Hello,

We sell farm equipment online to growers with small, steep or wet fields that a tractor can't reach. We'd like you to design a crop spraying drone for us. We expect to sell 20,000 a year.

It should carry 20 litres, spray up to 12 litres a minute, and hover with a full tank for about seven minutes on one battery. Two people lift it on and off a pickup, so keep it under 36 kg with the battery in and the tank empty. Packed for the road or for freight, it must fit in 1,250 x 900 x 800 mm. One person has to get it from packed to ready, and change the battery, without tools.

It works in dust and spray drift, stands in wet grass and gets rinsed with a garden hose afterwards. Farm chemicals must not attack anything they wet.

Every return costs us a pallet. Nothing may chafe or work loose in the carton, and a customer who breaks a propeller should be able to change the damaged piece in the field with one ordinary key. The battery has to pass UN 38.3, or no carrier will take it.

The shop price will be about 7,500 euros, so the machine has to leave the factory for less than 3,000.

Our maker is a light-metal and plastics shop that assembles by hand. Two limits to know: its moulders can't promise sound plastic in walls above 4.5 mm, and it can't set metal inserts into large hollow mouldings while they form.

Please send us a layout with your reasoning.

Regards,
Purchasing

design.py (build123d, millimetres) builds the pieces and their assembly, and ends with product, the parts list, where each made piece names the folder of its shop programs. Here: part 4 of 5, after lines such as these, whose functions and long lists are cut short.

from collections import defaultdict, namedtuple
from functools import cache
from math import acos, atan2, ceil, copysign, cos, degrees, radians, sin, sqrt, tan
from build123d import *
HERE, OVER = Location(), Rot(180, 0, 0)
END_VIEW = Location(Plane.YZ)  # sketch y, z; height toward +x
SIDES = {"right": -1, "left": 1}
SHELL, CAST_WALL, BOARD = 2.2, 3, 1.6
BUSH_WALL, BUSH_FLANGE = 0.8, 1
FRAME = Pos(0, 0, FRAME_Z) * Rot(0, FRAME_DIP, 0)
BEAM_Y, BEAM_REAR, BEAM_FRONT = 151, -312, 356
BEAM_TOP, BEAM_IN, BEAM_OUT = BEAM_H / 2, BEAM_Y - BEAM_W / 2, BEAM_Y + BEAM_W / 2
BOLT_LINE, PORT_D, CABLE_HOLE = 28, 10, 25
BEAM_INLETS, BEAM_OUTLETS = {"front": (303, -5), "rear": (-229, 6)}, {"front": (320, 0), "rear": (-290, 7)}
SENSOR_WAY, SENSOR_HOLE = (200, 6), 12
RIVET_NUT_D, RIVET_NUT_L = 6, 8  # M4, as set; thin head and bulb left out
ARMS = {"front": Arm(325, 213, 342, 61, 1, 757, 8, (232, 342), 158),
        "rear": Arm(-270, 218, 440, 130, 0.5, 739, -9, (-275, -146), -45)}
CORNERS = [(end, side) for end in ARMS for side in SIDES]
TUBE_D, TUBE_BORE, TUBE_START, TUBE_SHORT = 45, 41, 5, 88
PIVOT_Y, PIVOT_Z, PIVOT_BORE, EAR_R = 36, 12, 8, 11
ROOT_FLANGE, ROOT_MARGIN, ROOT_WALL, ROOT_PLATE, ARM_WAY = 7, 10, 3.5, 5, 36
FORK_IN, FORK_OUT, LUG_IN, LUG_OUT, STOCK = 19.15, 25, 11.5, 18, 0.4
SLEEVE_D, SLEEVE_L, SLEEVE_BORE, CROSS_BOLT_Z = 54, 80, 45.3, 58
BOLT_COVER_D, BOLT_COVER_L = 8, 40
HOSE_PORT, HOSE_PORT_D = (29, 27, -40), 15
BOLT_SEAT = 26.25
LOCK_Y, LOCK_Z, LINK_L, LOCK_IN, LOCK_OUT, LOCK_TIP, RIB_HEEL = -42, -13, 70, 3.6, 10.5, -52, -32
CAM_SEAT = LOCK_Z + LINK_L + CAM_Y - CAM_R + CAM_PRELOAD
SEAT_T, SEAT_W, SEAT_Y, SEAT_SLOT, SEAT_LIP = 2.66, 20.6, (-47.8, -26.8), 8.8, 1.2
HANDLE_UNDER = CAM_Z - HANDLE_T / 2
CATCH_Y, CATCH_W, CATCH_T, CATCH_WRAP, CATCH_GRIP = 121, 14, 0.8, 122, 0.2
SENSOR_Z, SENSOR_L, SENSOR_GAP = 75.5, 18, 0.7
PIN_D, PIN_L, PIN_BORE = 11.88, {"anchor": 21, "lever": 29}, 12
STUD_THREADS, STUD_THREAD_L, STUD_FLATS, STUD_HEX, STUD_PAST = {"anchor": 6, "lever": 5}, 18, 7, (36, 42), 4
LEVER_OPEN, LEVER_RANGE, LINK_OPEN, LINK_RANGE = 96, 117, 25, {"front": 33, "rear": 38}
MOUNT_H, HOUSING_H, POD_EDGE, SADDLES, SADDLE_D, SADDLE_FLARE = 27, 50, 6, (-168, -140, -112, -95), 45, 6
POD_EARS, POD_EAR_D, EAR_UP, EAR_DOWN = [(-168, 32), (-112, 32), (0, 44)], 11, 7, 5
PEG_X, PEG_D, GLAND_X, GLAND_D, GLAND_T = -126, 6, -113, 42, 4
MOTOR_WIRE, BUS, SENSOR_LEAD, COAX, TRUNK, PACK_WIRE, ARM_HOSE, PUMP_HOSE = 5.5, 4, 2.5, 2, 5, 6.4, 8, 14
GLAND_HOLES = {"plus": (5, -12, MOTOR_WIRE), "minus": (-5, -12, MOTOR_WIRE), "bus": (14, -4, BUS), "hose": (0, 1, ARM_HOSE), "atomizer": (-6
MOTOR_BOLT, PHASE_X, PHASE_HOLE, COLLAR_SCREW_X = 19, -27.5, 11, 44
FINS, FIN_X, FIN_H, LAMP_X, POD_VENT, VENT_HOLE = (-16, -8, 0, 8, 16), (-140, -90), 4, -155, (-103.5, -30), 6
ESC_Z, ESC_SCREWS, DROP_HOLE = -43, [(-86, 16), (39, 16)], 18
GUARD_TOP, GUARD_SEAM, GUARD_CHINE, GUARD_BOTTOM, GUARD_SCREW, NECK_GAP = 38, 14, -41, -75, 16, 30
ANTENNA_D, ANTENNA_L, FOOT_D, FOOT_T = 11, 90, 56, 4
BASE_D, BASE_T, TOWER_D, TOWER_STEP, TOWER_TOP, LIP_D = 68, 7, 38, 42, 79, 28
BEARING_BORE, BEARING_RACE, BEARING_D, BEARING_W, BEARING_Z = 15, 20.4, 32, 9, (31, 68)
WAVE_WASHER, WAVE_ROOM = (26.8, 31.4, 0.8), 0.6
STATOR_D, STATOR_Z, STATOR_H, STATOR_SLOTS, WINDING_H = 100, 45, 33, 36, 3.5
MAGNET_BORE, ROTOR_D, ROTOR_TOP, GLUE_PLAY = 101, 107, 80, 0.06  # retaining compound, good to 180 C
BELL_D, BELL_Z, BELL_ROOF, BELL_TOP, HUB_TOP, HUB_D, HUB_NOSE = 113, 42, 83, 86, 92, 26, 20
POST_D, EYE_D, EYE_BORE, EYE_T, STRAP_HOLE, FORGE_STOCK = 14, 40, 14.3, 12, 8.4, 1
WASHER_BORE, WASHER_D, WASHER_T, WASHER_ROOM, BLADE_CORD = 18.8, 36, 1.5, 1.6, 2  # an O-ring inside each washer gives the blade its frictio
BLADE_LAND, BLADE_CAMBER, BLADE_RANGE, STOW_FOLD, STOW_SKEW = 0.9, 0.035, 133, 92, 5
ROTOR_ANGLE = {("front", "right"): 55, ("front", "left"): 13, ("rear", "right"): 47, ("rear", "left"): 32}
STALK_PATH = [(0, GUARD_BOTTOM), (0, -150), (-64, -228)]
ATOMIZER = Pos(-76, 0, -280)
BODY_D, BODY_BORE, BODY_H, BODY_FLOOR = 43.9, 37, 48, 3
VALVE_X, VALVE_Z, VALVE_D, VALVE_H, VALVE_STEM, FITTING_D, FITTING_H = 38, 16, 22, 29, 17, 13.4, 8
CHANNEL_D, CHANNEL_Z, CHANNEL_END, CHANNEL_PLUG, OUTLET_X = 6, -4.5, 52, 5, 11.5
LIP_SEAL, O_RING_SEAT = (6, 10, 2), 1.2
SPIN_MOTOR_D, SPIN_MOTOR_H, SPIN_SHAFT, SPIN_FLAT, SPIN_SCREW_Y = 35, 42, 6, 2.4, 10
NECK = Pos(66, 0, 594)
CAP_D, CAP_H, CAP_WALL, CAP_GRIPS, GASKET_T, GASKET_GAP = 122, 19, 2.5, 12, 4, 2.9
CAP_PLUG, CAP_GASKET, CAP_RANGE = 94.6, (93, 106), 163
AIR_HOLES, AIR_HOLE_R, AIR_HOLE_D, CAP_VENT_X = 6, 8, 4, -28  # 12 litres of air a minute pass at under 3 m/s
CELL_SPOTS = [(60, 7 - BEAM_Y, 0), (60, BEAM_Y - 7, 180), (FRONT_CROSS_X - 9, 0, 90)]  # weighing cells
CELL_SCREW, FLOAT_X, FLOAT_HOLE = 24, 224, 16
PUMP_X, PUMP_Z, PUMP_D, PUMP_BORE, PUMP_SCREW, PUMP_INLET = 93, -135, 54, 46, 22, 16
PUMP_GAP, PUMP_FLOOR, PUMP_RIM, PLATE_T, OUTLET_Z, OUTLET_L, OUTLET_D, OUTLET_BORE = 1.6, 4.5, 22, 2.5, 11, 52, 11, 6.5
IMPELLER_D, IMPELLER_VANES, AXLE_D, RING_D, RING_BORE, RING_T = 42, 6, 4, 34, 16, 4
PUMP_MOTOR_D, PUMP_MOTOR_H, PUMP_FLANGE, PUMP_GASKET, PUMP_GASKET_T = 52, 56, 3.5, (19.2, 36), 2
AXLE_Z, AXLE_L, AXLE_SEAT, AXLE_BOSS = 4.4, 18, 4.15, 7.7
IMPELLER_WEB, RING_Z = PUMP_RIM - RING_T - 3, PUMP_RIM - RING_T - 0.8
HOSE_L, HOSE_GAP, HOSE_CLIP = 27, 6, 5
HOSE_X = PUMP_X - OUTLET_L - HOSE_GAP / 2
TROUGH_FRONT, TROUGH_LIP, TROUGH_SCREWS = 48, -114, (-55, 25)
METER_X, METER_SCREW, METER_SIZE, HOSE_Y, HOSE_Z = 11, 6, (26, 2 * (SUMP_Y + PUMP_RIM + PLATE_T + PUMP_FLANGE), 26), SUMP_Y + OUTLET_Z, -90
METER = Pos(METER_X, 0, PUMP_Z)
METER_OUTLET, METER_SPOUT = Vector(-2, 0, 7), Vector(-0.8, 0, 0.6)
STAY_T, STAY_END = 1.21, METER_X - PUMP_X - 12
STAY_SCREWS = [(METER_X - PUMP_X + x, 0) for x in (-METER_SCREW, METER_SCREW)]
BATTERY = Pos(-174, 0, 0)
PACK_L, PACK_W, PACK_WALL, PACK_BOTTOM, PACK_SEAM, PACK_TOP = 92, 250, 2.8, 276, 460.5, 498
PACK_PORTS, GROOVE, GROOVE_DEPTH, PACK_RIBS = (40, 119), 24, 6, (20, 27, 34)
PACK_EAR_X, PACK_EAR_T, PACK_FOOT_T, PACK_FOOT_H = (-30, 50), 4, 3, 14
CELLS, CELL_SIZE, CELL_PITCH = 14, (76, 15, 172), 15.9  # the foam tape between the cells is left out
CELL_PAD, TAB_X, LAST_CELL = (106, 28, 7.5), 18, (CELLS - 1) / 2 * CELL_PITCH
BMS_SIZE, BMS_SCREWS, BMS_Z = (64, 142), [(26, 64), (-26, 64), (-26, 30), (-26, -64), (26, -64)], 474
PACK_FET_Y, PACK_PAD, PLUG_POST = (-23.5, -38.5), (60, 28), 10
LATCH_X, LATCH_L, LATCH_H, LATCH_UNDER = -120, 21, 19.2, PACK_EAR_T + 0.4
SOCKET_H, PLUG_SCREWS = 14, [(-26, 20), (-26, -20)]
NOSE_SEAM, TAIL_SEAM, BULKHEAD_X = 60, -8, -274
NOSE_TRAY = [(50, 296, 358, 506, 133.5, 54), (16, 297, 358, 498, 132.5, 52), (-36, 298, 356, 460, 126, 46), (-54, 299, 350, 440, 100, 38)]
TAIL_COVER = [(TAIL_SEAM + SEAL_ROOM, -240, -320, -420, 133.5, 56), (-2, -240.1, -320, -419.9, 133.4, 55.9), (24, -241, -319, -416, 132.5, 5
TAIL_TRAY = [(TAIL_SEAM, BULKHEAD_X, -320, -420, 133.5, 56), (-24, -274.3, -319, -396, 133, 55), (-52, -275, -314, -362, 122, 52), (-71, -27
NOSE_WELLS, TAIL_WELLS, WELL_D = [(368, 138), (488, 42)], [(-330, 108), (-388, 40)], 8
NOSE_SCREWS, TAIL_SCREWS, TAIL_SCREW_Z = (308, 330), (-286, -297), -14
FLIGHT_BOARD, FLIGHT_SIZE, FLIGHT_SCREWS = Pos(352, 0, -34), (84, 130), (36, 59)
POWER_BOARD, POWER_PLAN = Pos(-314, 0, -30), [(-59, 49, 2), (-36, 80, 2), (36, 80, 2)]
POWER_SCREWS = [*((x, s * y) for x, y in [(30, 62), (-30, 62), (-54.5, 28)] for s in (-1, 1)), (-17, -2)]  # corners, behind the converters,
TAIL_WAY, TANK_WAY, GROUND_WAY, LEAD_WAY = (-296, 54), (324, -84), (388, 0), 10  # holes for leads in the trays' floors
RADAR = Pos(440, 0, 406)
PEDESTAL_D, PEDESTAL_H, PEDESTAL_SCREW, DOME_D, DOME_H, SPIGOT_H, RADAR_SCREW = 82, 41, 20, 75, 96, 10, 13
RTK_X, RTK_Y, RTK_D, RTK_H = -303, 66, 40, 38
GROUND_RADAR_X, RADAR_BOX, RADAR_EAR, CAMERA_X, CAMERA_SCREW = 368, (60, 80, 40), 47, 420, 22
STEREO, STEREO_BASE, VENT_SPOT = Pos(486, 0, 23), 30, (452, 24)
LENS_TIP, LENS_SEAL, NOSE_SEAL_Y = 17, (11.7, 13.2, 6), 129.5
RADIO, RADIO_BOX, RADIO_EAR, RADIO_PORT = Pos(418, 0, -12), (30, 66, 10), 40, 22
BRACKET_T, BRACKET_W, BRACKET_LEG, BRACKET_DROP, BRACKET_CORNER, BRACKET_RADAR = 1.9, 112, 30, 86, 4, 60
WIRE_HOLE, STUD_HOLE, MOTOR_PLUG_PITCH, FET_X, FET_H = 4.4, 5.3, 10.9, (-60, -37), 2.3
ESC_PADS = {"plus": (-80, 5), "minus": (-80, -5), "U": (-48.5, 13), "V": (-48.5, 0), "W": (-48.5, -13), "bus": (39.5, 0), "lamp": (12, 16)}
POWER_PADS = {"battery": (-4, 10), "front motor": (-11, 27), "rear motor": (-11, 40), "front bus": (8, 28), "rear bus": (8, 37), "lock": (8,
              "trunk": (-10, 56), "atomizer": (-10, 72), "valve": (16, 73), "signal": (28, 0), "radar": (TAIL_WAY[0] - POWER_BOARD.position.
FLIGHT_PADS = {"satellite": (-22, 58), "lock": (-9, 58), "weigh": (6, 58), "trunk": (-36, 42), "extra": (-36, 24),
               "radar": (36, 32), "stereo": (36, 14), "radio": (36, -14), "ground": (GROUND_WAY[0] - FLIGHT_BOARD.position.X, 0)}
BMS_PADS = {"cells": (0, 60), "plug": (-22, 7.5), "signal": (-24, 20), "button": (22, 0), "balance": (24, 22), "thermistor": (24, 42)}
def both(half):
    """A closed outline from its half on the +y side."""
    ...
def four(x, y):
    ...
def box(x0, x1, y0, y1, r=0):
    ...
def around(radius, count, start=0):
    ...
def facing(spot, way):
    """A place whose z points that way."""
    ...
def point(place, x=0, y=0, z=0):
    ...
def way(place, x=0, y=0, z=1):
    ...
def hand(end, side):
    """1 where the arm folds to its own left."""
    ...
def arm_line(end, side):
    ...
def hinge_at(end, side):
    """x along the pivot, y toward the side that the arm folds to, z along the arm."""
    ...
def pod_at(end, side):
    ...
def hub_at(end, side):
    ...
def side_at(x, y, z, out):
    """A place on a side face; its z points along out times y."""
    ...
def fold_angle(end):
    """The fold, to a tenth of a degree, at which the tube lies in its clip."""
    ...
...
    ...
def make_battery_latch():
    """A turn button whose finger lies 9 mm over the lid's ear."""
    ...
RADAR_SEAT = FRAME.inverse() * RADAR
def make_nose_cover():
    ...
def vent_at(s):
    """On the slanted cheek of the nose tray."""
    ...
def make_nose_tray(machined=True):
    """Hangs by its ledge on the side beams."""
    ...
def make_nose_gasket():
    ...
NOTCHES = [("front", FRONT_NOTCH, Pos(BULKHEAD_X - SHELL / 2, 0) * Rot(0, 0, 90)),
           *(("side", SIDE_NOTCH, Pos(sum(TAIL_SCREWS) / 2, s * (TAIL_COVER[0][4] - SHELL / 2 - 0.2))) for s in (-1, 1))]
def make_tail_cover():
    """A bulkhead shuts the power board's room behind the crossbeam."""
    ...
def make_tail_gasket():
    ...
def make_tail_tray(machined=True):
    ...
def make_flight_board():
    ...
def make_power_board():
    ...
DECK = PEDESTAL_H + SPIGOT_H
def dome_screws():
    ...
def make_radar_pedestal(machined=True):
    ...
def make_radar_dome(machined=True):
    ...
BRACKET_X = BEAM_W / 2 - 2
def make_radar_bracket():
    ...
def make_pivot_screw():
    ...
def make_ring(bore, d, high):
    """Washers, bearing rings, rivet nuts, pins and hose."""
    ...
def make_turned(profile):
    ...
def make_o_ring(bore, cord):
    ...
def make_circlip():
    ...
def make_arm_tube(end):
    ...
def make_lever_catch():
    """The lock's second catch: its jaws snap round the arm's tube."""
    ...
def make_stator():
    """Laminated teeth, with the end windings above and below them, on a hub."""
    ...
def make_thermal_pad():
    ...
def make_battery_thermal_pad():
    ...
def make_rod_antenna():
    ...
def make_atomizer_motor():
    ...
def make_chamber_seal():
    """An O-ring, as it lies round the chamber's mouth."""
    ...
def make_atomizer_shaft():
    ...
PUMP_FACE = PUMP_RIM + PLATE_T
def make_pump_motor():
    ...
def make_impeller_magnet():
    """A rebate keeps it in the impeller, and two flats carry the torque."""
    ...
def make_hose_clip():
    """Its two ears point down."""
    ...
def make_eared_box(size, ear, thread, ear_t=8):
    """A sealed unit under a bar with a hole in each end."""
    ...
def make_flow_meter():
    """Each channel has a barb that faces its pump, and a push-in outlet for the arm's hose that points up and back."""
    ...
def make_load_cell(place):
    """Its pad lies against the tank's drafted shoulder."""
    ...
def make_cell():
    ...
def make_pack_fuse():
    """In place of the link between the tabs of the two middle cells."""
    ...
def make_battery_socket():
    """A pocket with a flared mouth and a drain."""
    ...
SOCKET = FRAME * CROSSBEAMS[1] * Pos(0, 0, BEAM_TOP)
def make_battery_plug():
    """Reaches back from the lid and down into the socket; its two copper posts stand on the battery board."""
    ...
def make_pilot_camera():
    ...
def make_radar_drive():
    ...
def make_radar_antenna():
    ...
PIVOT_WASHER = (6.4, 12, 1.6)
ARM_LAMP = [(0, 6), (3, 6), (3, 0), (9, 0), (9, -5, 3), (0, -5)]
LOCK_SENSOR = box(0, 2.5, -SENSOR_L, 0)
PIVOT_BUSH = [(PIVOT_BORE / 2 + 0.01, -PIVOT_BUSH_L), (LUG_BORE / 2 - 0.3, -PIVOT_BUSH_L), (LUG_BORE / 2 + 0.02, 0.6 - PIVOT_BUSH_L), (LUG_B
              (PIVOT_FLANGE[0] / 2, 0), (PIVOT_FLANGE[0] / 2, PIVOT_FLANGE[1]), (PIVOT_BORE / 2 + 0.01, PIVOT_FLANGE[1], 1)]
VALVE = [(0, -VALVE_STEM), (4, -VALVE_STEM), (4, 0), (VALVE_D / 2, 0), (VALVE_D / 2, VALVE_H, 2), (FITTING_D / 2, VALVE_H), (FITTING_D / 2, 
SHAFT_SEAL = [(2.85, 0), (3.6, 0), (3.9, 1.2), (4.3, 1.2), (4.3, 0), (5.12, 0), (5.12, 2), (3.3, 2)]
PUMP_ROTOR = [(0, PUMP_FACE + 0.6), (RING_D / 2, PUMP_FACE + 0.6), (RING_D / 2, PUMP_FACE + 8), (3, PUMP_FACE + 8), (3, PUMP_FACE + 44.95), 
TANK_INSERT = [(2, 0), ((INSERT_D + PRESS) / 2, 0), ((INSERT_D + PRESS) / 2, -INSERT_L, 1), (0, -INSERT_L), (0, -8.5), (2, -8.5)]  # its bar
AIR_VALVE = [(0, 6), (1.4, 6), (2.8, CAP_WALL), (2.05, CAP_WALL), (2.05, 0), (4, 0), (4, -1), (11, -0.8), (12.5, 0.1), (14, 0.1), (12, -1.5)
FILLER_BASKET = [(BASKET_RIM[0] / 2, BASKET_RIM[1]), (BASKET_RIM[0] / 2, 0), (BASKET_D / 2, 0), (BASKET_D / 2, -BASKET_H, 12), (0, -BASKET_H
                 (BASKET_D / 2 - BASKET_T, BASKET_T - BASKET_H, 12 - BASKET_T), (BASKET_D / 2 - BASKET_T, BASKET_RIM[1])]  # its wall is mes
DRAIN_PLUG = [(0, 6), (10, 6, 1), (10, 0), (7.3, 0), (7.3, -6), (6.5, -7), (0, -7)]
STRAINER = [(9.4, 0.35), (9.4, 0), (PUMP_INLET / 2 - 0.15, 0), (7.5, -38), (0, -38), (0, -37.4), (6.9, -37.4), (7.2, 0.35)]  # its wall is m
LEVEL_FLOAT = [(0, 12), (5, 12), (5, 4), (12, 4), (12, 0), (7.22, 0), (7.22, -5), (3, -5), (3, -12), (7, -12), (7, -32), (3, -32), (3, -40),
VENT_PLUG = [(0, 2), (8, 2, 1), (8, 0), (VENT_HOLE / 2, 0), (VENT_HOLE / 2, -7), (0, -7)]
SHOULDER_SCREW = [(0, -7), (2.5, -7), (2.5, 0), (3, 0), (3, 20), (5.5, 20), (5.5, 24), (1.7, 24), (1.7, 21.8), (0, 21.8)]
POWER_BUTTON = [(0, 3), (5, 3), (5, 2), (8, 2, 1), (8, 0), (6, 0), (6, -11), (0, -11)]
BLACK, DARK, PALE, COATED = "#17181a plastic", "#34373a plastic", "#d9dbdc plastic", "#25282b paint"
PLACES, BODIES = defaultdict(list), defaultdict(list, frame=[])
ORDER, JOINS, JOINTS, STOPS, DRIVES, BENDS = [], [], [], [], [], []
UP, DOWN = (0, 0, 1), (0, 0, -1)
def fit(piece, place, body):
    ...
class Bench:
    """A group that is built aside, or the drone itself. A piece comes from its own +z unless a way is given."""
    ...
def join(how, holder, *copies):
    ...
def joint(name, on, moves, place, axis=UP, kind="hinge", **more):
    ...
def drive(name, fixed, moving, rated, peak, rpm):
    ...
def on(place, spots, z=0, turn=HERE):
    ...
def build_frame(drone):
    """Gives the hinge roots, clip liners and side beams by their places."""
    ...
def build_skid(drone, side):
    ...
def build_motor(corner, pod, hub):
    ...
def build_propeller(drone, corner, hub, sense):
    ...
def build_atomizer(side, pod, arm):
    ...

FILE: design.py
def build_arm(end, side):
    corner, at, pod = f"{end} {side}", hinge_at(end, side), pod_at(end, side)
    arm = Bench(f"{corner} arm", f"{corner} arm")
    housing = arm.put("Controller housing", pod)
    arm.put(f"Arm lamp {end}", pod * Pos(LAMP_X, 0, -HOUSING_H), DOWN)
    join("glue", housing, *(arm.put("Pod vent", pod * pod_vent_at(s), travel=10) for s in SIDES.values()))
    join("glue", housing, *arm.each("Thermal pad", on(pod, [(x, 0) for x in FET_X]), travel=60))
    arm.seal(DROP_HOLE, 6, pod * Pos(0, 0, -HOUSING_H) * OVER, housing)
    arm.put("Speed controller", pod * Pos(0, 0, ESC_Z))
    arm.screws("ISO7380 M3x8", on(pod, both(ESC_SCREWS), ESC_Z + BOARD))
    boom = Bench(f"{corner} tube", arm.body)
    sleeve = boom.put("Arm sleeve", at)
    for s in (-1, 1):
        join("press", sleeve, boom.put("Pivot bush", at * facing((s * LUG_OUT, PIVOT_Y, PIVOT_Z), (s, 0, 0)), travel=20))
    seat = boom.put("Cam seat", at * Pos(0, 0, CAM_SEAT - SEAT_T))
    join("glue", sleeve, seat)
    boom.bush(ARM_WAY, TUBE_START - 0.2, at * Pos(0, 0, TUBE_START), sleeve, 90)
    across, spar = at * Pos(0, 0, CROSS_BOLT_Z) * Rot(0, -90 * hand(end, side), 0), Bench(f"{corner} spar", arm.body)
    tube = spar.put(f"Arm tube {end}", at)
    spar.step([fit("Bolt cover", across * Pos(0, 0, -BOLT_COVER_L / 2), arm.body)], -way(at), 70)  # the leads slide on it as the arm folds
    boom.take(spar, way(at), 90)
    join("glue", sleeve, tube)
    boom.screws("ISO7380 M5x60", [across * Pos(0, 0, BOLT_SEAT)])
    boom.screws("ISO7040 M5", [across * Pos(0, 0, -BOLT_SEAT) * OVER])
    boom.put("Lock sensor", at * sensor_at(HANDLE_UNDER - LOCK_Y - SENSOR_GAP), travel=25)  # it sees the lever only when that is on its seat and shut
    boom.screws("ISO4035 M5x0.5", [at * sensor_at(sleeve_radius(SENSOR_Z - 3))])
    join("press", tube, boom.put("Cable gland" if end == "rear" else "Cable gland front", pod * END_VIEW * Pos(0, 0, GLAND_X - GLAND_T / 2)))
    arm.take(boom, way(pod))  # saddles and peg are bedded in sealant
    join("glue", housing, arm.put("Pod gasket", pod))
    motor = build_motor(corner, pod, hub_at(end, side))
    top = Bench(f"{corner} mount", arm.body)
    mount = top.put("Motor mount", pod)
    top.put("Pod collar", pod)
    top.screws("ISO7380 M3x8", on(pod, COLLAR_SCREWS, GUARD_TOP))
    top.put("Wave washer", pod * Pos(0, 0, BEARING_Z[0] - WAVE_ROOM))
    top.take(motor, way(pod))
    top.screws("ISO4762 M5x10", on(pod, four(MOTOR_BOLT, MOTOR_BOLT), MOUNT_H - CAST_WALL, OVER))
    top.seal(PHASE_HOLE, 12, pod * Pos(PHASE_X, 0, MOUNT_H + (BASE_T - CAST_WALL) / 2) * OVER, mount)
    arm.take(top, way(pod))
    arm.screws("ISO4762 M4x12", on(pod, both(POD_EARS), -EAR_DOWN, OVER))
    arm.put("Pod bowl", pod, DOWN, 100)
    if end == "rear":
        arm.take(build_atomizer(side, pod, arm.body), -way(pod))
    else:
        arm.put("Rod antenna", pod * Pos(0, 0, GUARD_BOTTOM), DOWN)
    for spot in on(pod, four(GUARD_SCREW, GUARD_SCREW), GUARD_BOTTOM - FOOT_T, OVER):
        arm.screws("ISO4762 M3x16", [spot])
    return arm, sleeve, seat, tube


def stowed(end, side):
    """Lock open, and both blades laid back along the arm."""
    corner, h = f"{end} {side}", hand(end, side)
    turn = (90 - ROTOR_ANGLE[end, side] + h * STOW_SKEW + 90) % 180 - 90
    first = 1 if sin(radians(ROTOR_ANGLE[end, side] + turn)) > 0 else -1
    return {f"{corner} rotor": -h * turn, f"{corner} blade 1": first * STOW_FOLD, f"{corner} blade 2": -first * STOW_FOLD,
            f"{corner} lock lever": LEVER_OPEN, f"{corner} lock link": LINK_OPEN}


def hang_arm(drone, end, side, root, liner):
    corner, at, pod, h = f"{end} {side}", hinge_at(end, side), pod_at(end, side), hand(end, side)
    arm, fold, link, lever = (f"{corner} {word}" for word in ("arm", "fold", "lock link", "lock lever"))
    group, sleeve, seat, tube = build_arm(end, side)
    pivot = at * Pos(0, PIVOT_Y, PIVOT_Z) * Rot(0, -90 * h, 0)
    drone.take(group, way(at), 40)
    drone.put("Pivot screw", pivot * Pos(0, 0, FORK_OUT), travel=65)
    drone.put("Pivot washer", pivot * Pos(0, 0, -FORK_OUT) * OVER, travel=15)
    drone.screws("ISO7040 M6", [pivot * Pos(0, 0, -FORK_OUT - PIVOT_WASHER[2]) * OVER])
    anchor, cam = at * Pos(0, LOCK_Y, LOCK_Z), at * Pos(0, LOCK_Y, LOCK_Z + LINK_L)
    drone.put("Anchor pin", anchor * Rot(0, 90, 0), (0, 0, -SIDES[side] * pin_side(end)), 22, link)
    unscrewed = [way(at, z=STUD_PAST + PIN_BORE / 2 + 0.2), way(at, 0, -70, 0)]
    drone.put("Lock stud", anchor * Pos(0, 0, -STUD_PAST), body=link, path=unscrewed)
    handle = Bench(f"{corner} lever", lever)
    cheeks = handle.put("Lock lever", cam * Rot(90, 0, 0))
    pin = handle.put("Lever pin", cam * Rot(0, 90, 0), UP, 30, link)
    catch = handle.put("Lever catch", cam * Rot(90, 0, 0) * CATCH, DOWN)
    handle.screws("ISO7380 M4x6", [cam * Rot(90, 0, 0) * CATCH * Pos(0, 0, -CATCH_T) * OVER], travel=70)
    drone.take(handle, path=unscrewed)
    first = {**stowed("front", side), f"front {side} fold": fold_angle("front")} if end == "rear" else {}
    joint(fold, "frame", arm, pivot, (0, 0, h), range=[0, fold_angle(end)], after={**first, **stowed(end, side)}, holds_by=[cheeks, seat])
    joint(link, "frame", link, anchor, (1, 0, 0), range=[0, LINK_RANGE[end]], after={lever: LEVER_OPEN}, holds_by=[cheeks, seat])
    joint(lever, link, lever, cam, (1, 0, 0), range=[0, LEVER_RANGE], holds_by=[cheeks, seat])
    STOPS.extend({"joint": name, "at": angle, "between": pair} for name, angle, pair in
                 [(fold, 0, [sleeve, root]), (fold, fold_angle(end), [tube, liner]), (lever, 0, [cheeks, tube]), (link, 0, [pin, sleeve])])
    BENDS.extend([[liner, tube], [catch, tube]])
    joint(f"{corner} rotor", arm, f"{corner} rotor", pod * Pos(0, 0, STATOR_Z), (0, 0, -h))


def build_tail(drone):
    under = FRAME * CROSSBEAMS[1] * Pos(0, 0, -BEAM_TOP)
    seat = under * Pos(BRACKET_X - BRACKET_T, 0, -BRACKET_RADAR) * Rot(0, -90, 0)
    drone.put("Radar bracket", under, DOWN)
    drone.screws("ISO7380 M4x8", on(under, CROSS_SCREWS, -BRACKET_T, OVER))
    drone.put("Ground radar", seat)
    drone.screws("ISO7380 M4x8", on(seat, both([(0, RADAR_EAR)]), -BRACKET_T, OVER))
    tray = drone.put("Tail tray", FRAME, (-1, 0, 0))
    drone.seal(LEAD_WAY, 6, FRAME * Pos(*TAIL_WAY, TAIL_TRAY[-1][0] + 3), tray)
    for s in SIDES.values():
        drone.screws("ISO7380 M4x10", [FRAME * side_at(x, s * (BEAM_IN - SHELL - 0.1), TAIL_SCREW_Z, -s) for x in TAIL_SCREWS])
    drone.put("Power board", FRAME * POWER_BOARD)
    drone.screws("TAPPING 2.9x9.5", on(FRAME * POWER_BOARD, POWER_SCREWS, BOARD))
    drone.put("Battery socket", SOCKET)
    drone.screws("ISO7380 M4x10", on(SOCKET, CROSS_SCREWS, 4))
    gasket = drone.put("Tail gasket", FRAME, path=[way(FRAME, z=0.5), way(FRAME, -170, 0, 0)])
    join("glue", tray, gasket)
    join("glue", gasket, *(drone.put(f"Notch seal {name}", FRAME * at, travel=70) for name, _, at in NOTCHES))
    hood, top = Bench("tail hood"), TAIL_COVER[-1][0]
    hood.put("Tail cover", FRAME)
    hood.each("RTK antenna", on(FRAME, both([(RTK_X, RTK_Y)]), top))
    hood.screws("ISO4035 M10", on(FRAME, both([(RTK_X, RTK_Y)]), top - SHELL, OVER))
    drone.take(hood, way(FRAME))
    drone.screws("TAPPING 2.9x9.5", on(FRAME, both(TAIL_WELLS), TAIL_SEAM + SHELL))


def build_nose(drone):
    tray, floor = Bench("nose"), NOSE_TRAY[-1][0]
    shell = tray.put("Nose tray", FRAME)
    tray.put("Ground radar", FRAME * Pos(GROUND_RADAR_X, 0, floor) * OVER)
    tray.put("Pilot camera", FRAME * Pos(CAMERA_X, 0, floor), DOWN)
    tray.screws("ISO7380 M4x8", on(FRAME, both([(GROUND_RADAR_X, RADAR_EAR), (CAMERA_X, CAMERA_SCREW)]), floor + SHELL), travel=120)
    for s in SIDES.values():
        join("glue", shell, tray.put("Nose vent", FRAME * vent_at(s), travel=10))
        tray.seal(CABLE_HOLE, 10, FRAME * side_at(BEAM_OUTLETS["front"][0], s * NOSE_SEAL_Y, BEAM_OUTLETS["front"][1], s), shell)
    for spot in (TANK_WAY, GROUND_WAY, (CAMERA_X, 0)):
        tray.seal(LEAD_WAY, 6, FRAME * Pos(*spot, floor + 3), shell)
    tray.put("Stereo camera", FRAME * STEREO, (-1, 0, 0), 50)
    tray.screws("TAPPING 2.9x9.5", on(FRAME * STEREO, both([(-14, 15)]), 2))
    join("press", shell, *tray.each("Lens seal", on(FRAME * STEREO * END_VIEW, [(-STEREO_BASE, 8), (STEREO_BASE, 8)], LENS_TIP - LENS_SEAL[2]), travel=20))
    tray.put("Flight board", FRAME * FLIGHT_BOARD, travel=110)
    tray.screws("TAPPING 2.9x9.5", on(FRAME * FLIGHT_BOARD, four(*FLIGHT_SCREWS), BOARD))
    tray.put("Radio unit", FRAME * RADIO, travel=90)
    tray.screws("TAPPING 2.9x9.5", on(FRAME * RADIO, both([(0, RADIO_EAR)]), 2))
    drone.take(tray, way(FRAME), 180)
    drone.screws("ISO7380 M4x8", on(FRAME, both([(x, BEAM_Y) for x in NOSE_SCREWS]), BEAM_TOP + SHELL))
    join("glue", shell, drone.put("Nose gasket", FRAME))
    hood = Bench("nose hood")
    hood.put("Radar pedestal", RADAR)
    drive("radar", *hood.step([fit("Radar drive", RADAR, "frame"), fit("Radar antenna", RADAR, "radar")], UP, 30), 0.03, 0.08, 900)
    joint("radar", "frame", "radar", RADAR * Pos(0, 0, DECK + 15))
    hood.screws("ISO7380 M3x8", on(RADAR, [(RADAR_SCREW, 0), (-RADAR_SCREW, 0)], DECK - 2.5, OVER))
    hood.put("Radar dome", RADAR, travel=110)
    for at in dome_screws():
        hood.screws("TAPPING 2.9x13", [RADAR * at])
    cover = hood.put("Nose cover", FRAME, DOWN)
    hood.seal(LEAD_WAY, 6, FRAME * Pos(point(RADAR_SEAT, z=0.3 - SHELL)) * OVER, cover)
    hood.screws("TAPPING 2.9x9.5", on(RADAR, four(PEDESTAL_SCREW, PEDESTAL_SCREW), -SHELL, OVER))
    drone.take(hood, way(FRAME))
    drone.screws("TAPPING 2.9x9.5", on(FRAME, both(NOSE_WELLS), NOSE_SEAM + SHELL))


def build_pump(tank, shell, side):
    at, name = FRAME * pump_at(side), f"{side} pump"
    join("press", shell, *tank.each("Tank insert", on(at, PUMP_SCREWS), travel=15))
    tank.put("Strainer", at)
    tank.put("Pump gasket", at)
    housing = tank.put("Pump housing", at)
    tank.put("Pump seal", at * Pos(0, 0, PUMP_RIM - O_RING_SEAT / 2))
    tank.put("Impeller axle", at * Pos(0, 0, AXLE_Z))
    tank.put("Thrust washer", at * Pos(0, 0, AXLE_BOSS))
    wheel = Bench(f"{side} impeller", name)
    join("overmould", wheel.put("Impeller magnet", at), wheel.put("Impeller", at, DOWN))
    tank.take(wheel, way(at))
    tank.put("Thrust washer", at * Pos(0, 0, RING_Z + 0.1))
    tank.put("Pump partition", at)
    motor, rotor = tank.step([fit("Pump motor", at, "frame"), fit("Pump rotor", at, name)], way(at), 30)
    tank.put("Meter bracket", at)
    tank.screws("ISO4762 M4x35", [at * Pos(x, y, PUMP_FACE + PUMP_FLANGE + STAY_T * (x < 0)) for x, y in PUMP_SCREWS])
    joint(name, "frame", name, at * Pos(0, 0, PUMP_RIM))
    drive(name, motor, rotor, 0.07, 0.15, 8000)
    link, middle = Bench(f"{side} pump hose"), FRAME * Pos(HOSE_X, SIDES[side] * HOSE_Y, PUMP_Z) * END_VIEW
    hose = link.put("Pump hose", middle * Pos(0, 0, -HOSE_L / 2))
    for s in (-1, 1):
        join("clamp", hose, link.put("Hose clip", middle * Pos(0, 0, s * (HOSE_L - HOSE_CLIP - 2) / 2), (0, 0, s), 10))
    tank.take(link, way(middle, z=-1), 15)
    join("press", housing, hose)  # over a barb, under a clip
    return hose


def build_tank(drone):
    cells = [*drone.each("Load cell side", [FRAME * at for at in LOAD_CELLS[:2]]), drone.put("Load cell front", FRAME * LOAD_CELLS[2])]
    drone.screws("ISO7380 M4x12", [FRAME * at * Pos(x, 0, 5.5) for at in LOAD_CELLS for x in (-CELL_SCREW, CELL_SCREW)])
    tank = Bench("tank")
    shell = tank.put("Tank", HERE)
    for piece, at in (("Level float", FRAME * float_seat()), ("Drain plug", DRAIN)):
        join("press", tank.bush(FLOAT_HOLE, 4, at, shell), tank.put(piece, at * Pos(0, 0, BUSH_FLANGE)))
    hoses = [build_pump(tank, shell, side) for side in SIDES]
    join("press", tank.put("Flow meter", FRAME * METER, (-1, 0, 0), 40), *hoses)  # it rides on the tank, which only limp hoses and leads tie to the frame
    for side in SIDES:
        tank.screws("ISO7380 M4x8", on(FRAME * pump_at(side), STAY_SCREWS, PUMP_FACE + PUMP_FLANGE + STAY_T))
    drone.take(tank, way(FRAME), 320)
    join("rests", shell, drone.put("Filler basket", NECK, travel=80))
    JOINS.extend([shell, cell, "rests"] for cell in cells)
    drone.put("Meter guard", FRAME, DOWN, 150)
    drone.screws("ISO7380 M4x8", on(FRAME, both([(x, BEAM_Y) for x in TROUGH_SCREWS]), -BEAM_TOP - 3, OVER))
    cap = Bench("cap", "cap")
    lid, gasket = cap.put("Tank cap", NECK), cap.put("Cap gasket", NECK * Pos(0, 0, GASKET_GAP - GASKET_T), DOWN)
    join("press", lid, gasket)
    join("snap", lid, cap.put("Air valve", NECK * Pos(0, 0, GASKET_GAP), DOWN, 30))
    cap.put("Vent plug", NECK * Pos(CAP_VENT_X, 0, GASKET_GAP + CAP_WALL))  # lets a warm tank breathe out
    cap.screws("ISO4035 M6", [NECK * Pos(CAP_VENT_X, 0, GASKET_GAP) * OVER])
    drone.take(cap, UP, 40)
    ORDER[-1]["turn"] = {"at": NECK.position, "axis": UP, "angle": 90}
    joint("cap", "frame", "cap", NECK, range=[0, CAP_RANGE], holds_by=[lid, shell])  # a bayonet: after a quarter turn it lifts off
    STOPS.append({"joint": "cap", "at": 0, "between": [lid, shell]})


def build_battery(drone, beams):
    top = Bench("battery top", "battery")
    lid = top.put("Battery lid", BATTERY)
    top.put("Battery handle", BATTERY * Pos(0, 0, PACK_TOP) * Rot(0, 0, 90))
    top.screws("ISO7380 M5x12", on(BATTERY, HANDLE_FEET, PACK_TOP - 3, OVER))
    top.put("Battery plug", BATTERY)
    top.screws("TAPPING 2.9x9.5", on(BATTERY, PLUG_SCREWS, PACK_TOP + 3))
    top.put("Power button", BATTERY * Pos(*BUTTON, PACK_TOP))
    top.screws("ISO4035 M12x0.75", on(BATTERY, [BUTTON], PACK_TOP - 3, OVER))
    top.put("Battery board", BATTERY * Pos(0, 0, BMS_Z), DOWN)
    top.screws("TAPPING 2.9x9.5", on(BATTERY, BMS_SCREWS, BMS_Z, OVER))
    top.screws("ISO7380 M5x12", on(BATTERY, both([BMS_PADS["plug"]]), BMS_Z, OVER))
    pack = Bench("battery", "battery")
    foot = pack.put("Battery foot", BATTERY)
    cells = pack.each("Cell", on(BATTERY, [(0, (k - (CELLS - 1) / 2) * CELL_PITCH) for k in range(CELLS)], PACK_BOTTOM))
    join("glue", foot, *cells)  # the pack is changed whole
    fuse = pack.put("Pack fuse", BATTERY * Pos(TAB_X, 0, PACK_BOTTOM + CELL_SIZE[2]))
    join("weld", fuse, *cells[CELLS // 2 - 1:][:2])  # ultrasonic, like all the tabs
    middle = BATTERY * Pos(0, 0, PACK_BOTTOM + 110)
    for s, cell in ((-1, cells[0]), (1, cells[-1])):
        end = side_at(0, s * (LAST_CELL + CELL_SIZE[1] / 2), 0, s)
        for at in (end, *(Pos(k * CELL_SIZE[0] / 2, s * (CELL_PAD[0] / 2 + 2)) * Rot(0, 90 * k, 0) for k in (-1, 1))):
            join("glue", cell, pack.put("Cell pad", middle * at * Rot(0, 0, 90)))
    pack.put("Battery shell", BATTERY, travel=200)
    pack.screws("ISO7380 M4x12", on(BATTERY, four(*PACK_PORTS), PACK_BOTTOM - PACK_FOOT_T, OVER))
    bridge = pack.put("Heat bridge", BATTERY)
    for s in (-1, 1):
        pack.screws("ISO7380 M3x6", [BATTERY * at for at in bridge_screws(s)])
    join("glue", bridge, pack.put("Battery thermal pad", BATTERY * Pos(0, sum(PACK_FET_Y) / 2)))
    pack.take(top, UP)
    pack.screws("ISO7380 M4x12", on(BATTERY, four(*PACK_PORTS), PACK_SEAM + 3))
    drone.take(pack, UP, 300)
    for side, s in SIDES.items():
        at, name = FRAME * Pos(LATCH_X, s * BEAM_Y, BEAM_TOP), f"{side} battery latch"
        button, washer = drone.put("Battery latch", at, body=name), drone.put("Friction washer", at * Pos(0, 0, LATCH_H))
        drone.put("Shoulder screw", at, travel=30)
        joint(name, "frame", name, at, (0, 0, -s), holds_by=[washer, button])
    # A hand lifts the pack; in flight the two latches hold it down
    joint("battery", "frame", "battery", BATTERY * Pos(0, 0, PACK_SEAM), kind="slide", range=[0, 260], comes_out=True, holds_by="hand", after={f"{side} battery latch": 120 for side in SIDES})
    STOPS.append({"joint": "battery", "at": 0, "between": [lid, beams["right"]]})


def build_drone():
    drone = Bench()
    roots, liners, beams = build_frame(drone)
    for side in SIDES:
        build_skid(drone, side)
    for corner in CORNERS:
        hang_arm(drone, *corner, roots[corner], liners[corner])
    build_tail(drone)
    build_nose(drone)
    build_battery(drone, beams)
    build_tank(drone)
    for end, side in CORNERS:
        build_propeller(drone, f"{end} {side}", hub_at(end, side), "cw" if hand(end, side) > 0 else "ccw")


# ---------------------------------------------------------------- cables and hoses

RED, SHEATH, HOSE = "#b8281e rubber", "black rubber", "#e9ebe6 plastic"
BEND, SOCKET_TOPS, SLACK_R, SLACK_PITCH, SLACK_START, SLACK_QUARTERS = 3.4, (3.5, 8.6), 14, 130, 135, 13
# Lanes in beam and hinge: outward, up, and the angle at which the lead lies in its slack coil
LANES = {"front plus": (3, -3, 0), "front minus": (-3, -3, 180), "front bus": (-2.2, -8, 270), "radio": (-6, 3, 90), "trunk": (2.6, -8.2, 0), "satellite": (7.4, 5.5, 0),
         "rear plus": (3, 3, 0), "rear minus": (-3, 3, 180), "rear bus": (2.2, 8, 60), "atomizer": (-2.2, 8, 120), "valve": (7.4, 2.2, 300), "lock": (8, 0, 0)}


def run(corners, d, place=FRAME, body="frame", bend=BEND):
    """Points and directions along a line whose corners are rounded to that many diameters."""
    spots = [point(place, *corner) for corner in corners]
    legs = [(b - a).normalized() for a, b in zip(spots, spots[1:])]
    through = [[body, spots[0], legs[0]]]
    for corner, a, b in zip(spots[1:], legs, legs[1:]):
        turn, radius = radians(a.get_angle(b)), bend * d
        if turn < 0.06:
            through.append([body, corner, (a + b).normalized()])
            continue
        start, inward, steps = corner - a * radius * tan(turn / 2), (b - a * a.dot(b)).normalized(), ceil(turn / 0.53)
        for t in (turn * k / steps for k in range(steps + 1)):
            through.append([body, start + (a * sin(t) + inward * (1 - cos(t))) * radius, a * cos(t) + inward * sin(t)])
    return [*through, [body, spots[-1], legs[-1]]]


def cable(d, finish, corners, *more, **how):
    return {"d": d, "finish": finish, "through": [*run(corners, d, **how), *more]}


def in_frame(place, x=0, y=0, z=0):
    return point(FRAME.inverse() * place, x, y, z)


def rising(board_at, spot, s, z):
    """From a socket straight up to that height in the frame."""
    tall = spot in (POWER_PADS["trunk"], POWER_PADS["atomizer"], FLIGHT_PADS["trunk"])
    foot = point(board_at, spot[0], s * spot[1], BOARD + SOCKET_TOPS[tall])
    return [foot, (foot.X, foot.Y, z)]


def from_power_board(pad_name, s, lane, shift=0):
    """Into the beam's middle cell."""
    (x, z), (out, up, _), (px, py) = BEAM_OUTLETS["rear"], LANES[lane], POWER_PADS[pad_name]
    return [*rising(POWER_BOARD, (px + shift, py), s, z + up), (x - out, s * 112, z + up), (x - out, s * (BEAM_Y + out), z + up)]


def to_flight_board(pad_name, s, out, up):
    """Out of the beam's middle cell."""
    x, z = BEAM_OUTLETS["front"]
    return [(x + out, s * (BEAM_Y + out), z + up), (x + out, s * 112, z + up), *rising(FLIGHT_BOARD, FLIGHT_PADS[pad_name], s, z + up)[::-1]]


def to_root(end, s, lane):
    (x, z), (out, up, _) = BEAM_INLETS[end], LANES[lane]
    slant = 8 if end == "front" else 0
    return [(x - out - slant, s * (BEAM_Y + out), z + up), (x - out + slant, s * (BEAM_OUT + 21), z + up)]


def along_arm(end, side, d, finish, lane, start, in_pod):
    """Through the hinge, coiled in the tube to pay out when the arm folds, and on into the pod."""
    line, body, s, (out, up, phase) = arm_line(end, side), f"{end} {side} arm", SIDES[side], LANES[lane]
    coil = []
    for k in range(SLACK_QUARTERS + 1):
        y, z = around(SLACK_R, 1, phase + 90 * k + 45)[0]
        coil.append([body, point(line, SLACK_START + k * SLACK_PITCH / 4, s * y, z), way(line, SLACK_PITCH / radians(360), -s * z, y).normalized()])
    past_bolt = [body, point(line, SLEEVE_L + 8, s * (out + copysign(5, out)), up), way(line, 1, 0, 0)]
    return cable(d, finish, [*start, in_frame(line, -22, s * out, up), in_frame(line, -14, s * out, up)], past_bolt, *coil, *run(in_pod, d, pod_at(end, side), body))


def lock_lead(end, side, start):
    """Through the hinge, and back to the sensor in a loop that pays out when the arm folds."""
    at, tail = hinge_at(end, side), LOCK_Y - HANDLE_UNDER + SENSOR_GAP + SENSOR_L
    loop = [(14, -8, CROSS_BOLT_Z), (14, -8, SLACK_START), (0, -11, SLACK_START), (0, -11, SENSOR_Z), (0, tail, SENSOR_Z)]
    return cable(COAX, SHEATH, [*start, in_frame(at, 8, -8, -22), in_frame(at, 8, -8, -14)], *run(loop, COAX, at, f"{end} {side} arm"))


def from_gland(hole, x, y):
    y_hole, z, _ = GLAND_HOLES[hole]
    return [(GLAND_X, y_hole, z), (x, y, z)]


def onto_controller(name):
    return [*from_gland(name, *ESC_PADS[name]), (*ESC_PADS[name], ESC_Z + BOARD)]


def arm_leads(end, side):
    s, at, pod = SIDES[side], hinge_at(end, side), {"place": pod_at(end, side), "body": f"{end} {side} arm"}
    fed = lambda pad_name, lane, shift=0: [*from_power_board(pad_name, s, lane, shift), *to_root(end, s, lane)]
    for pole, finish, shift in (("plus", RED, MOTOR_PLUG_PITCH / 2), ("minus", SHEATH, -MOTOR_PLUG_PITCH / 2)):
        yield along_arm(end, side, MOTOR_WIRE, finish, f"{end} {pole}", fed(f"{end} motor", f"{end} {pole}", shift), onto_controller(pole))
    yield along_arm(end, side, BUS, SHEATH, f"{end} bus", fed(f"{end} bus", f"{end} bus"), onto_controller("bus"))
    for phase, (x, y), lane in zip("UVW", around(2.35, 3, 60), (24, -21, -27)):  # a loop of slack, so that they are plugged in while the pod is open
        foot = ESC_PADS[phase]
        yield cable(BUS, SHEATH, [(*foot, ESC_Z + BOARD), (*foot, -19), (28, lane, -19), (28, lane, 9), (PHASE_X + x, y, 9), (PHASE_X + x, y, STATOR_Z)], **pod)
    yield cable(COAX, SHEATH, [(LAMP_X, 0, 6 - HOUSING_H), (LAMP_X, 0, -33), (-62, 0, -33), (-48, 6.5, -33), *((*ESC_PADS["lamp"], z) for z in (-26, ESC_Z + BOARD))], **pod)
    if end == "front":
        across = lambda up: [to_flight_board("lock", s, -5, up)[1], (BEAM_INLETS[end][0] + 8, s * (BEAM_OUT + 6), up - 3)]
        radio = [point(RADIO, 0, s * RADIO_PORT, RADIO_BOX[2] + rise) for rise in (0, 14)]
        yield lock_lead(end, side, [*rising(FLIGHT_BOARD, FLIGHT_PADS["lock"], s, -3), *across(-3)])
        yield along_arm(end, side, SENSOR_LEAD, SHEATH, "radio", [*radio, *across(2)], [*from_gland("thin", 0, 0), (0, 0, GUARD_BOTTOM)])
        return
    yield lock_lead(end, side, fed("lock", "lock"))
    knee, valve, motor = STALK_PATH[1][1], point(ATOMIZER, VALVE_X, 0, VALVE_Z + VALVE_H + FITTING_H), point(ATOMIZER, 4, 0, BODY_FLOOR + SPIN_MOTOR_H)
    to_valve = lambda y, z: [(0, y, knee), (valve.X, y, knee - 46), (valve.X, y, z)]
    yield along_arm(end, side, BUS, SHEATH, "atomizer", fed("atomizer", "atomizer"), [*from_gland("atomizer", 0, -5.5), (0, -6.5, knee), (motor.X, -6.5, motor.Z)])
    yield along_arm(end, side, SENSOR_LEAD, SHEATH, "valve", fed("valve", "valve"), [*from_gland("thin", 0, 5.5), *to_valve(5.4, valve.Z)])
    outlet = point(METER, *(METER_OUTLET + METER_SPOUT * 16 + (0, s * HOSE_Y, 0)))
    inside, port = Vector(s * 9, 9, HOSE_PORT[2]), Vector(-s * (HOSE_PORT[0] - 3), *HOSE_PORT[1:])
    loop = [outlet, outlet + METER_SPOUT * ((HOSE_Z - outlet.Z) / METER_SPOUT.Z), (-92, s * HOSE_Y, HOSE_Z), (-98, s * 122, -47), (-102, s * (BEAM_OUT + 20), -44),
            *(in_frame(at, *spot) for spot in (port + (port - inside) * 0.6, inside, (inside.X, inside.Y, -10)))]
    in_tube = [[pod["body"], point(at, *spot), way(at)] for spot in ((inside.X, inside.Y, SLEEVE_L + 8), (0, 0, SLACK_START))]
    yield cable(ARM_HOSE, HOSE, loop, *in_tube, *run([*from_gland("hose", 0, 0), *to_valve(0, valve.Z)], ARM_HOSE, **pod))


def frame_leads(side):
    """RTK antenna, weighing cell, front cell, and one pole of the battery's socket."""
    s, (_, z), (out, up, _), (way_x, way_z) = SIDES[side], BEAM_OUTLETS["rear"], LANES["satellite"], SENSOR_WAY
    stud, cell = (RTK_X, s * RTK_Y), (CELL_SPOTS[1][0] + CELL_SCREW + 6, s * CELL_SPOTS[1][1], BEAM_TOP + 3)
    yield cable(COAX, SHEATH, [(*stud, TAIL_COVER[-1][0] - 10), (*stud, z + up), *from_power_board("lock", s, "satellite")[2:], *to_flight_board("satellite", s, out, up)])
    into_beam = lambda up: [(way_x, s * 126, way_z + up), (way_x, s * (BEAM_Y - 4), way_z + up)]
    yield cable(SENSOR_LEAD, SHEATH, [cell, (cell[0] + 12, *cell[1:]), (cell[0] + 34, s * 127, cell[2]), *into_beam(2), *to_flight_board("weigh", s, -4, 8)])
    if side == "left":
        front = [(CELL_SPOTS[2][0], CELL_SCREW + 6, cell[2]), (CELL_SPOTS[2][0], 118, cell[2]), (244, 127, cell[2])]
        yield cable(SENSOR_LEAD, SHEATH, [*front, *into_beam(-2), *to_flight_board("extra", s, -4, 5)])
    yield cable(PACK_WIRE + 1.6, RED if s > 0 else SHEATH, [in_frame(SOCKET, -13, s * POWER_PADS["battery"][1], 8), *rising(POWER_BOARD, POWER_PADS["battery"], s, 36)[::-1]])

def tank_leads():
    """Pumps, flow meter and float meet in a plug that hangs under the tank, and one lead goes on to the power board."""
    near, far, (x, z), (out, up, _) = Vector(210, -62, -146), Vector(232, -64, -149), BEAM_OUTLETS["front"], LANES["trunk"]
    before = near + (near - far) * 0.6
    for s in SIDES.values():
        top = (PUMP_X + 10, s * 104, PUMP_Z + 24)
        yield cable(BUS, SHEATH, [top, (PUMP_X + 24, s * 104, -103), (193, 62 * s, -106), *[(196, -22, -112)] * (s > 0), before, near])
    yield cable(SENSOR_LEAD, SHEATH, [point(float_seat(), z=13), point(float_seat(), z=27), before + (-8, 16, 4), before, near])
    meter = point(METER, 8, -67, METER_SIZE[2] / 2)
    yield cable(SENSOR_LEAD, SHEATH, [meter, (meter.X, meter.Y, -103), (190, meter.Y, -103), before, near])
    yield cable(PUMP_HOSE, PALE, [near, far])  # the threaded plug
    yield cable(TRUNK, SHEATH, [*from_power_board("trunk", -1, "trunk"), (x + out, -BEAM_Y - out, z + up), (*TANK_WAY, z + up), (*TANK_WAY, -78), (282, -76, -84), far + (far - near) * 0.6, far])


def sensor_leads():
    flight = lambda name, z: rising(FLIGHT_BOARD, FLIGHT_PADS[name], 1, z)[::-1]
    floor, rear_radar = NOSE_TRAY[-1][0], point(CROSSBEAMS[1], -15, RADAR_BOX[1] / 2 - 1.3, -BEAM_TOP - BRACKET_RADAR)
    yield cable(TRUNK, SHEATH, [*from_power_board("trunk", 1, "trunk"), (SENSOR_WAY[0], BEAM_Y + 2.6, -6), *to_flight_board("trunk", 1, 2.6, -5)])
    yield cable(BUS, SHEATH, [in_frame(RADAR, z=DECK), in_frame(RADAR, z=-30), *flight("radar", 0)])
    yield cable(BUS, SHEATH, [point(STEREO, -9, 0, 10), point(STEREO, -40, 0, 10), *flight("stereo", -8)])
    video, orders = (point(RADIO, s * (RADIO_BOX[0] / 2 - 0.3), FLIGHT_PADS["radio"][1], RADIO_BOX[2] / 2) for s in (1, -1))
    yield cable(BUS, SHEATH, [(CAMERA_X, 0, floor), (CAMERA_X, 0, -35), (video.X + 18, video.Y, -35), video + (18, 0, 0), video])
    yield cable(BUS, SHEATH, [orders, *flight("radio", orders.Z)])
    yield cable(BUS, SHEATH, [(*GROUND_WAY, floor), (*GROUND_WAY, FLIGHT_BOARD.position.Z)])
    yield cable(BUS, SHEATH, [rear_radar, (rear_radar.X, TAIL_WAY[1], rear_radar.Z), (*TAIL_WAY, rear_radar.Z), (*TAIL_WAY, POWER_BOARD.position.Z)])
    yield cable(SENSOR_LEAD, SHEATH, [in_frame(SOCKET, -13, 0, 8), *rising(POWER_BOARD, POWER_PADS["signal"], 1, 41)[::-1]])


def battery_leads():
    pack, tabs = {"place": BATTERY, "body": "battery"}, PACK_BOTTOM + CELL_SIZE[2] + 2.4
    for k in sorted(set(range(CELLS - 1)) - {CELLS // 2 - 1}):  # 20 x 1.5 copper straps from tab to tab
        x, y = TAB_X * (-1) ** k, k * CELL_PITCH - LAST_CELL
        yield cable(BUS, "copper", [(x, y + 0.5, tabs), (x, y + CELL_PITCH - 0.5, tabs)], **pack)
    for s, finish in ((1, RED), (-1, SHEATH)):
        x, y = BMS_PADS["cells"]
        yield cable(PACK_WIRE, finish, [(-8, s * LAST_CELL, tabs + 1.2), (x, s * (LAST_CELL - 7), tabs + 1.2), (x, s * y, tabs + 1.2), (x, s * y, BMS_Z)], **pack)
    edge, (x, y), low = BMS_SIZE[0] / 2 + 7, BMS_PADS["signal"], BMS_Z - 12  # both thin leads go round the board's edge, to sockets on its open side
    yield cable(COAX, SHEATH, [(-33, 0, PACK_TOP), (-33, 0, PACK_TOP - 7), (-edge, 8, BMS_Z + 6), (-edge, 8, low), (x, y, low), (x, y, BMS_Z)], **pack)
    yield cable(COAX, SHEATH, [(*BUTTON, PACK_TOP - 11), (*BUTTON, BMS_Z + 6), (edge, 0, BMS_Z + 6), (edge, 0, low), (*BUTTON, low), (*BUTTON, BMS_Z)], **pack)
    for name in ("balance", "thermistor"):
        yield cable(SENSOR_LEAD, SHEATH, [(*BMS_PADS[name], BMS_Z), (*BMS_PADS[name], tabs + 1.6)], **pack)


def harness():
    return [*(lead for corner in CORNERS for lead in arm_leads(*corner)), *(lead for side in SIDES for lead in frame_leads(side)), *tank_leads(), *sensor_leads(), *battery_leads()]


def show():
    flying = lambda turns: {"radar": 180 * turns, **{f"{end} {side} rotor": 360 * turns for end, side in CORNERS}}
    spraying = {f"{side} {unit}": 2880 for side in SIDES for unit in ("pump", "atomizer")}
    stow = {name: value for corner in CORNERS for name, value in stowed(*corner).items()}
    part = lambda word, more=0: {name: value + more for name, value in stow.items() if word in name}
    return [{"move": flying(2), "seconds": 1.2, "steady": True}, {"move": {**flying(8), **spraying}, "seconds": 2.6, "steady": True},
            {"move": {**part("rotor", 360 * 9), **part("lever")}, "seconds": 0.8}, {"move": {**part("blade"), **part("link")}, "seconds": 0.8},
            *({"move": {f"{end} {side} fold": fold_angle(end) for side in SIDES}, "seconds": 1.2} for end in ARMS)]


def flows():
    """6 litres a minute on each side: through the pump, and, after flow meter, hose and valve, through the atomizer onto its disc."""
    through = lambda bar, start, end: {"of": "water", "bar": bar, "in": start, "out": end}
    return [flow for side in SIDES for pump, head in [(FRAME * pump_at(side), pod_at("rear", side) * ATOMIZER)]
            for flow in (through(1.7, point(pump, 0, 0, -5), point(pump * OUTLET, z=OUTLET_L - 3)),
                         through(0.3, point(head, VALVE_X, 0, CHANNEL_Z), point(head, OUTLET_X, 0, CHANNEL_Z - 4)))]


def copies(piece, shape):
    return [place * shape for place in PLACES[piece]]


if __name__ == "__main__":
    build_drone()
    assembly = Compound(children=[
        *copies("Side beam right", make_side_beam_right()),  # Side beam right
        *copies("Side beam left", make_side_beam_left()),  # Side beam left
        *copies("Crossbeam", make_crossbeam()),  # Crossbeam
        *copies("Hinge root front right", make_hinge_root_front_right()),  # Hinge root front right
        *copies("Hinge root front left", make_hinge_root_front_left()),  # Hinge root front left
        *copies("Hinge root rear right", make_hinge_root_rear_right()),  # Hinge root rear right
        *copies("Hinge root rear left", make_hinge_root_rear_left()),  # Hinge root rear left
        *copies("Skid socket front right", make_skid_socket_front_right()),  # Skid socket front right
        *copies("Skid socket front left", make_skid_socket_front_left()),  # Skid socket front left
        *copies("Skid socket rear right", make_skid_socket_rear_right()),  # Skid socket rear right
        *copies("Skid socket rear left", make_skid_socket_rear_left()),  # Skid socket rear left
        *copies("Arm sleeve", make_arm_sleeve()),  # Arm sleeve
        *copies("Lock lever", make_lock_lever()),  # Lock lever
        *copies("Cam seat", make_cam_seat()),  # Cam seat
        *copies("Motor base", make_motor_base()),  # Motor base
        *copies("Motor bell", make_motor_bell()),  # Motor bell
        *copies("Motor mount", make_motor_mount()),  # Motor mount
        *copies("Controller housing", make_controller_housing()),  # Controller housing
        *copies("Skid", make_skid()),  # Skid
        *copies("Battery handle", make_battery_handle()),  # Battery handle
        *copies("Blade clamp", make_blade_clamp()),  # Blade clamp
        *copies("Clamp strap", make_clamp_strap()),  # Clamp strap
        *copies("Radar bracket", make_radar_bracket()),  # Radar bracket
        *copies("Heat bridge", make_heat_bridge()),  # Heat bridge
        *copies("Bearing spacer", make_bearing_spacer()),  # Bearing spacer
        *copies("Inner spacer", make_inner_spacer()),  # Inner spacer
        *copies("Battery shell", make_battery_shell()),  # Battery shell
        *copies("Anchor pin", make_anchor_pin()),  # Anchor pin
        *copies("Lever pin", make_lever_pin()),  # Lever pin
        *copies("Lock stud", make_lock_stud()),  # Lock stud
        *copies("Motor shaft", make_motor_shaft()),  # Motor shaft
        *copies("Blade ccw", make_blade_ccw()),  # Blade ccw
        *copies("Blade cw", make_blade_cw()),  # Blade cw
        *copies("Blade core ccw", make_blade_core_ccw()),  # Blade core ccw
        *copies("Blade core cw", make_blade_core_cw()),  # Blade core cw
        *copies("Arm clip", make_arm_clip()),  # Arm clip
        *copies("Cooling cover", make_cooling_cover()),  # Cooling cover
        *copies("Stalk left", make_stalk_left()),  # Stalk left
        *copies("Stalk right", make_stalk_right()),  # Stalk right
        *copies("Battery rail", make_battery_rail()),  # Battery rail
        *copies("Tank rail", make_tank_rail()),  # Tank rail
        *copies("Battery latch", make_battery_latch()),  # Battery latch
        *copies("Pod bowl", make_pod_bowl()),  # Pod bowl
        *copies("Pod collar", make_pod_collar()),  # Pod collar
        *copies("Atomizer housing", make_atomizer_housing()),  # Atomizer housing
        *copies("Channel plug", make_channel_plug()),  # Channel plug
        *copies("Pump housing", make_pump_housing()),  # Pump housing
        *copies("Pump partition", make_pump_partition()),  # Pump partition
        *copies("Impeller", make_impeller()),  # Impeller
        *copies("Atomizer disc", make_atomizer_disc()),  # Atomizer disc
        *copies("Blade washer", make_blade_washer()),  # Blade washer
        *copies("Tank cap", make_tank_cap()),  # Tank cap
        *copies("Meter guard", make_meter_guard()),  # Meter guard
        *copies("Meter bracket", make_meter_bracket()),  # Meter bracket
        *copies("Tank", make_tank()),  # Tank
        *copies("Beam plug", make_beam_plug()),  # Beam plug
        *copies("Clip liner", make_clip_liner()),  # Clip liner
        *copies("Cable gland", make_cable_gland()),  # Cable gland
        *copies("Cable gland front", make_cable_gland_front()),  # Cable gland front
        *copies("Pump gasket", make_pump_gasket()),  # Pump gasket
        *copies("Cap gasket", make_cap_gasket()),  # Cap gasket
        *copies("Pod gasket", make_pod_gasket()),  # Pod gasket
        *copies("Nose gasket", make_nose_gasket()),  # Nose gasket
        *copies("Tail gasket", make_tail_gasket()),  # Tail gasket
        *copies("Cell pad", make_cell_pad()),  # Cell pad
        *copies("Battery foot", make_battery_foot()),  # Battery foot
        *copies("Battery lid", make_battery_lid()),  # Battery lid
        *copies("Nose cover", make_nose_cover()),  # Nose cover
        *copies("Nose tray", make_nose_tray()),  # Nose tray
        *copies("Tail cover", make_tail_cover()),  # Tail cover
        *copies("Tail tray", make_tail_tray()),  # Tail tray
        *copies("Radar pedestal", make_radar_pedestal()),  # Radar pedestal
        *copies("Radar dome", make_radar_dome()),  # Radar dome
        *copies("Speed controller", make_speed_controller()),  # Speed controller
        *copies("Flight board", make_flight_board()),  # Flight board
        *copies("Power board", make_power_board()),  # Power board
        *copies("Battery board", make_battery_board()),  # Battery board
        *copies("Arm tube front", make_arm_tube("front")),  # Arm tube front
        *copies("Arm tube rear", make_arm_tube("rear")),  # Arm tube rear
        *copies("Stator", make_stator()),  # Stator
        *copies("Magnet ring", make_turned(box(MAGNET_BORE / 2, (ROTOR_D - GLUE_PLAY) / 2, BELL_Z + 1, ROTOR_TOP))),  # Magnet ring
        *copies("Bearing inner ring", make_ring(BEARING_BORE, BEARING_RACE, BEARING_W)),  # Bearing inner ring
        *copies("Bearing outer ring", make_ring(BEARING_RACE + 0.1, BEARING_D, BEARING_W)),  # Bearing outer ring
        *copies("Circlip", make_circlip()),  # Circlip
        *copies("Wave washer", make_ring(*WAVE_WASHER)),  # Wave washer
        *copies("Rivet nut", make_ring(4, RIVET_NUT_D, -RIVET_NUT_L)),  # Rivet nut
        *copies("Blade ring", make_o_ring(POST_D, BLADE_CORD)),  # Blade ring
        *copies("Pivot washer", make_ring(*PIVOT_WASHER)),  # Pivot washer
        *copies("Lever catch", make_lever_catch()),  # Lever catch
        *copies("Bolt cover", make_ring(5.3, BOLT_COVER_D, BOLT_COVER_L)),  # Bolt cover
        *copies("Pivot bush", make_turned(PIVOT_BUSH)),  # Pivot bush
        *copies("Pivot screw", make_pivot_screw()),  # Pivot screw
        *copies("Lock sensor", make_turned(LOCK_SENSOR)),  # Lock sensor
        *copies("Arm lamp front", make_turned(ARM_LAMP)),  # Arm lamp front
        *copies("Arm lamp rear", make_turned(ARM_LAMP)),  # Arm lamp rear
        *copies("Thermal pad", make_thermal_pad()),  # Thermal pad
        *copies("Battery thermal pad", make_battery_thermal_pad()),  # Battery thermal pad
        *copies("Rod antenna", make_rod_antenna()),  # Rod antenna
        *copies("Atomizer motor", make_atomizer_motor()),  # Atomizer motor
        *copies("Atomizer shaft", make_atomizer_shaft()),  # Atomizer shaft
        *copies("Shaft seal", make_turned(SHAFT_SEAL)),  # Shaft seal
        *copies("Spray valve", make_turned(VALVE)),  # Spray valve
        *copies("Chamber seal", make_chamber_seal()),  # Chamber seal
        *copies("Valve seal", make_o_ring(8, 1.5)),  # Valve seal
        *copies("Pump motor", make_pump_motor()),  # Pump motor
        *copies("Pump rotor", make_turned(PUMP_ROTOR)),  # Pump rotor
        *copies("Impeller magnet", make_impeller_magnet()),  # Impeller magnet
        *copies("Impeller axle", make_ring(0, AXLE_D, AXLE_L)),  # Impeller axle
        *copies("Thrust washer", make_ring(AXLE_D + 0.2, 8, 1)),  # Thrust washer
        *copies("Pump hose", make_ring(OUTLET_D - 1.2, PUMP_HOSE, HOSE_L)),  # Pump hose
        *copies("Hose clip", make_hose_clip()),  # Hose clip
        *copies("Pump seal", make_o_ring(PUMP_BORE + 1, 1.5)),  # Pump seal
        *copies("Tank insert", make_turned(TANK_INSERT)),  # Tank insert
        *copies("Strainer", make_turned(STRAINER)),  # Strainer
        *copies("Level float", make_turned(LEVEL_FLOAT)),  # Level float
        *copies("Air valve", make_turned(AIR_VALVE)),  # Air valve
        *copies("Filler basket", make_turned(FILLER_BASKET)),  # Filler basket
        *copies("Drain plug", make_turned(DRAIN_PLUG)),  # Drain plug
        *copies("Nose vent", make_turned(VENT_PLUG)),  # Nose vent
        *copies("Pod vent", make_turned(VENT_PLUG)),  # Pod vent
        *copies("Lens seal", make_ring(*LENS_SEAL)),  # Lens seal
        *copies("Vent plug", make_turned(VENT_PLUG)),  # Vent plug
        *copies("Flow meter", make_flow_meter()),  # Flow meter
        *copies("Load cell side", make_load_cell(LOAD_CELLS[0])),  # Load cell side
        *copies("Load cell front", make_load_cell(LOAD_CELLS[2])),  # Load cell front
        *copies("Cell", make_cell()),  # Cell
        *copies("Pack fuse", make_pack_fuse()),  # Pack fuse
        *copies("Power button", make_turned(POWER_BUTTON)),  # Power button
        *copies("Battery plug", make_battery_plug()),  # Battery plug
        *copies("Battery socket", make_battery_socket()),  # Battery socket
        *copies("Shoulder screw", make_turned(SHOULDER_SCREW)),  # Shoulder screw
        *copies("Friction washer", make_ring(6.2, 11, 1)),  # Friction washer
        *copies("Radar drive", make_radar_drive()),  # Radar drive
        *copies("Radar antenna", make_radar_antenna()),  # Radar antenna
        *copies("Ground radar", make_eared_box(RADAR_BOX, RADAR_EAR, 4)),  # Ground radar
        *copies("Pilot camera", make_pilot_camera()),  # Pilot camera
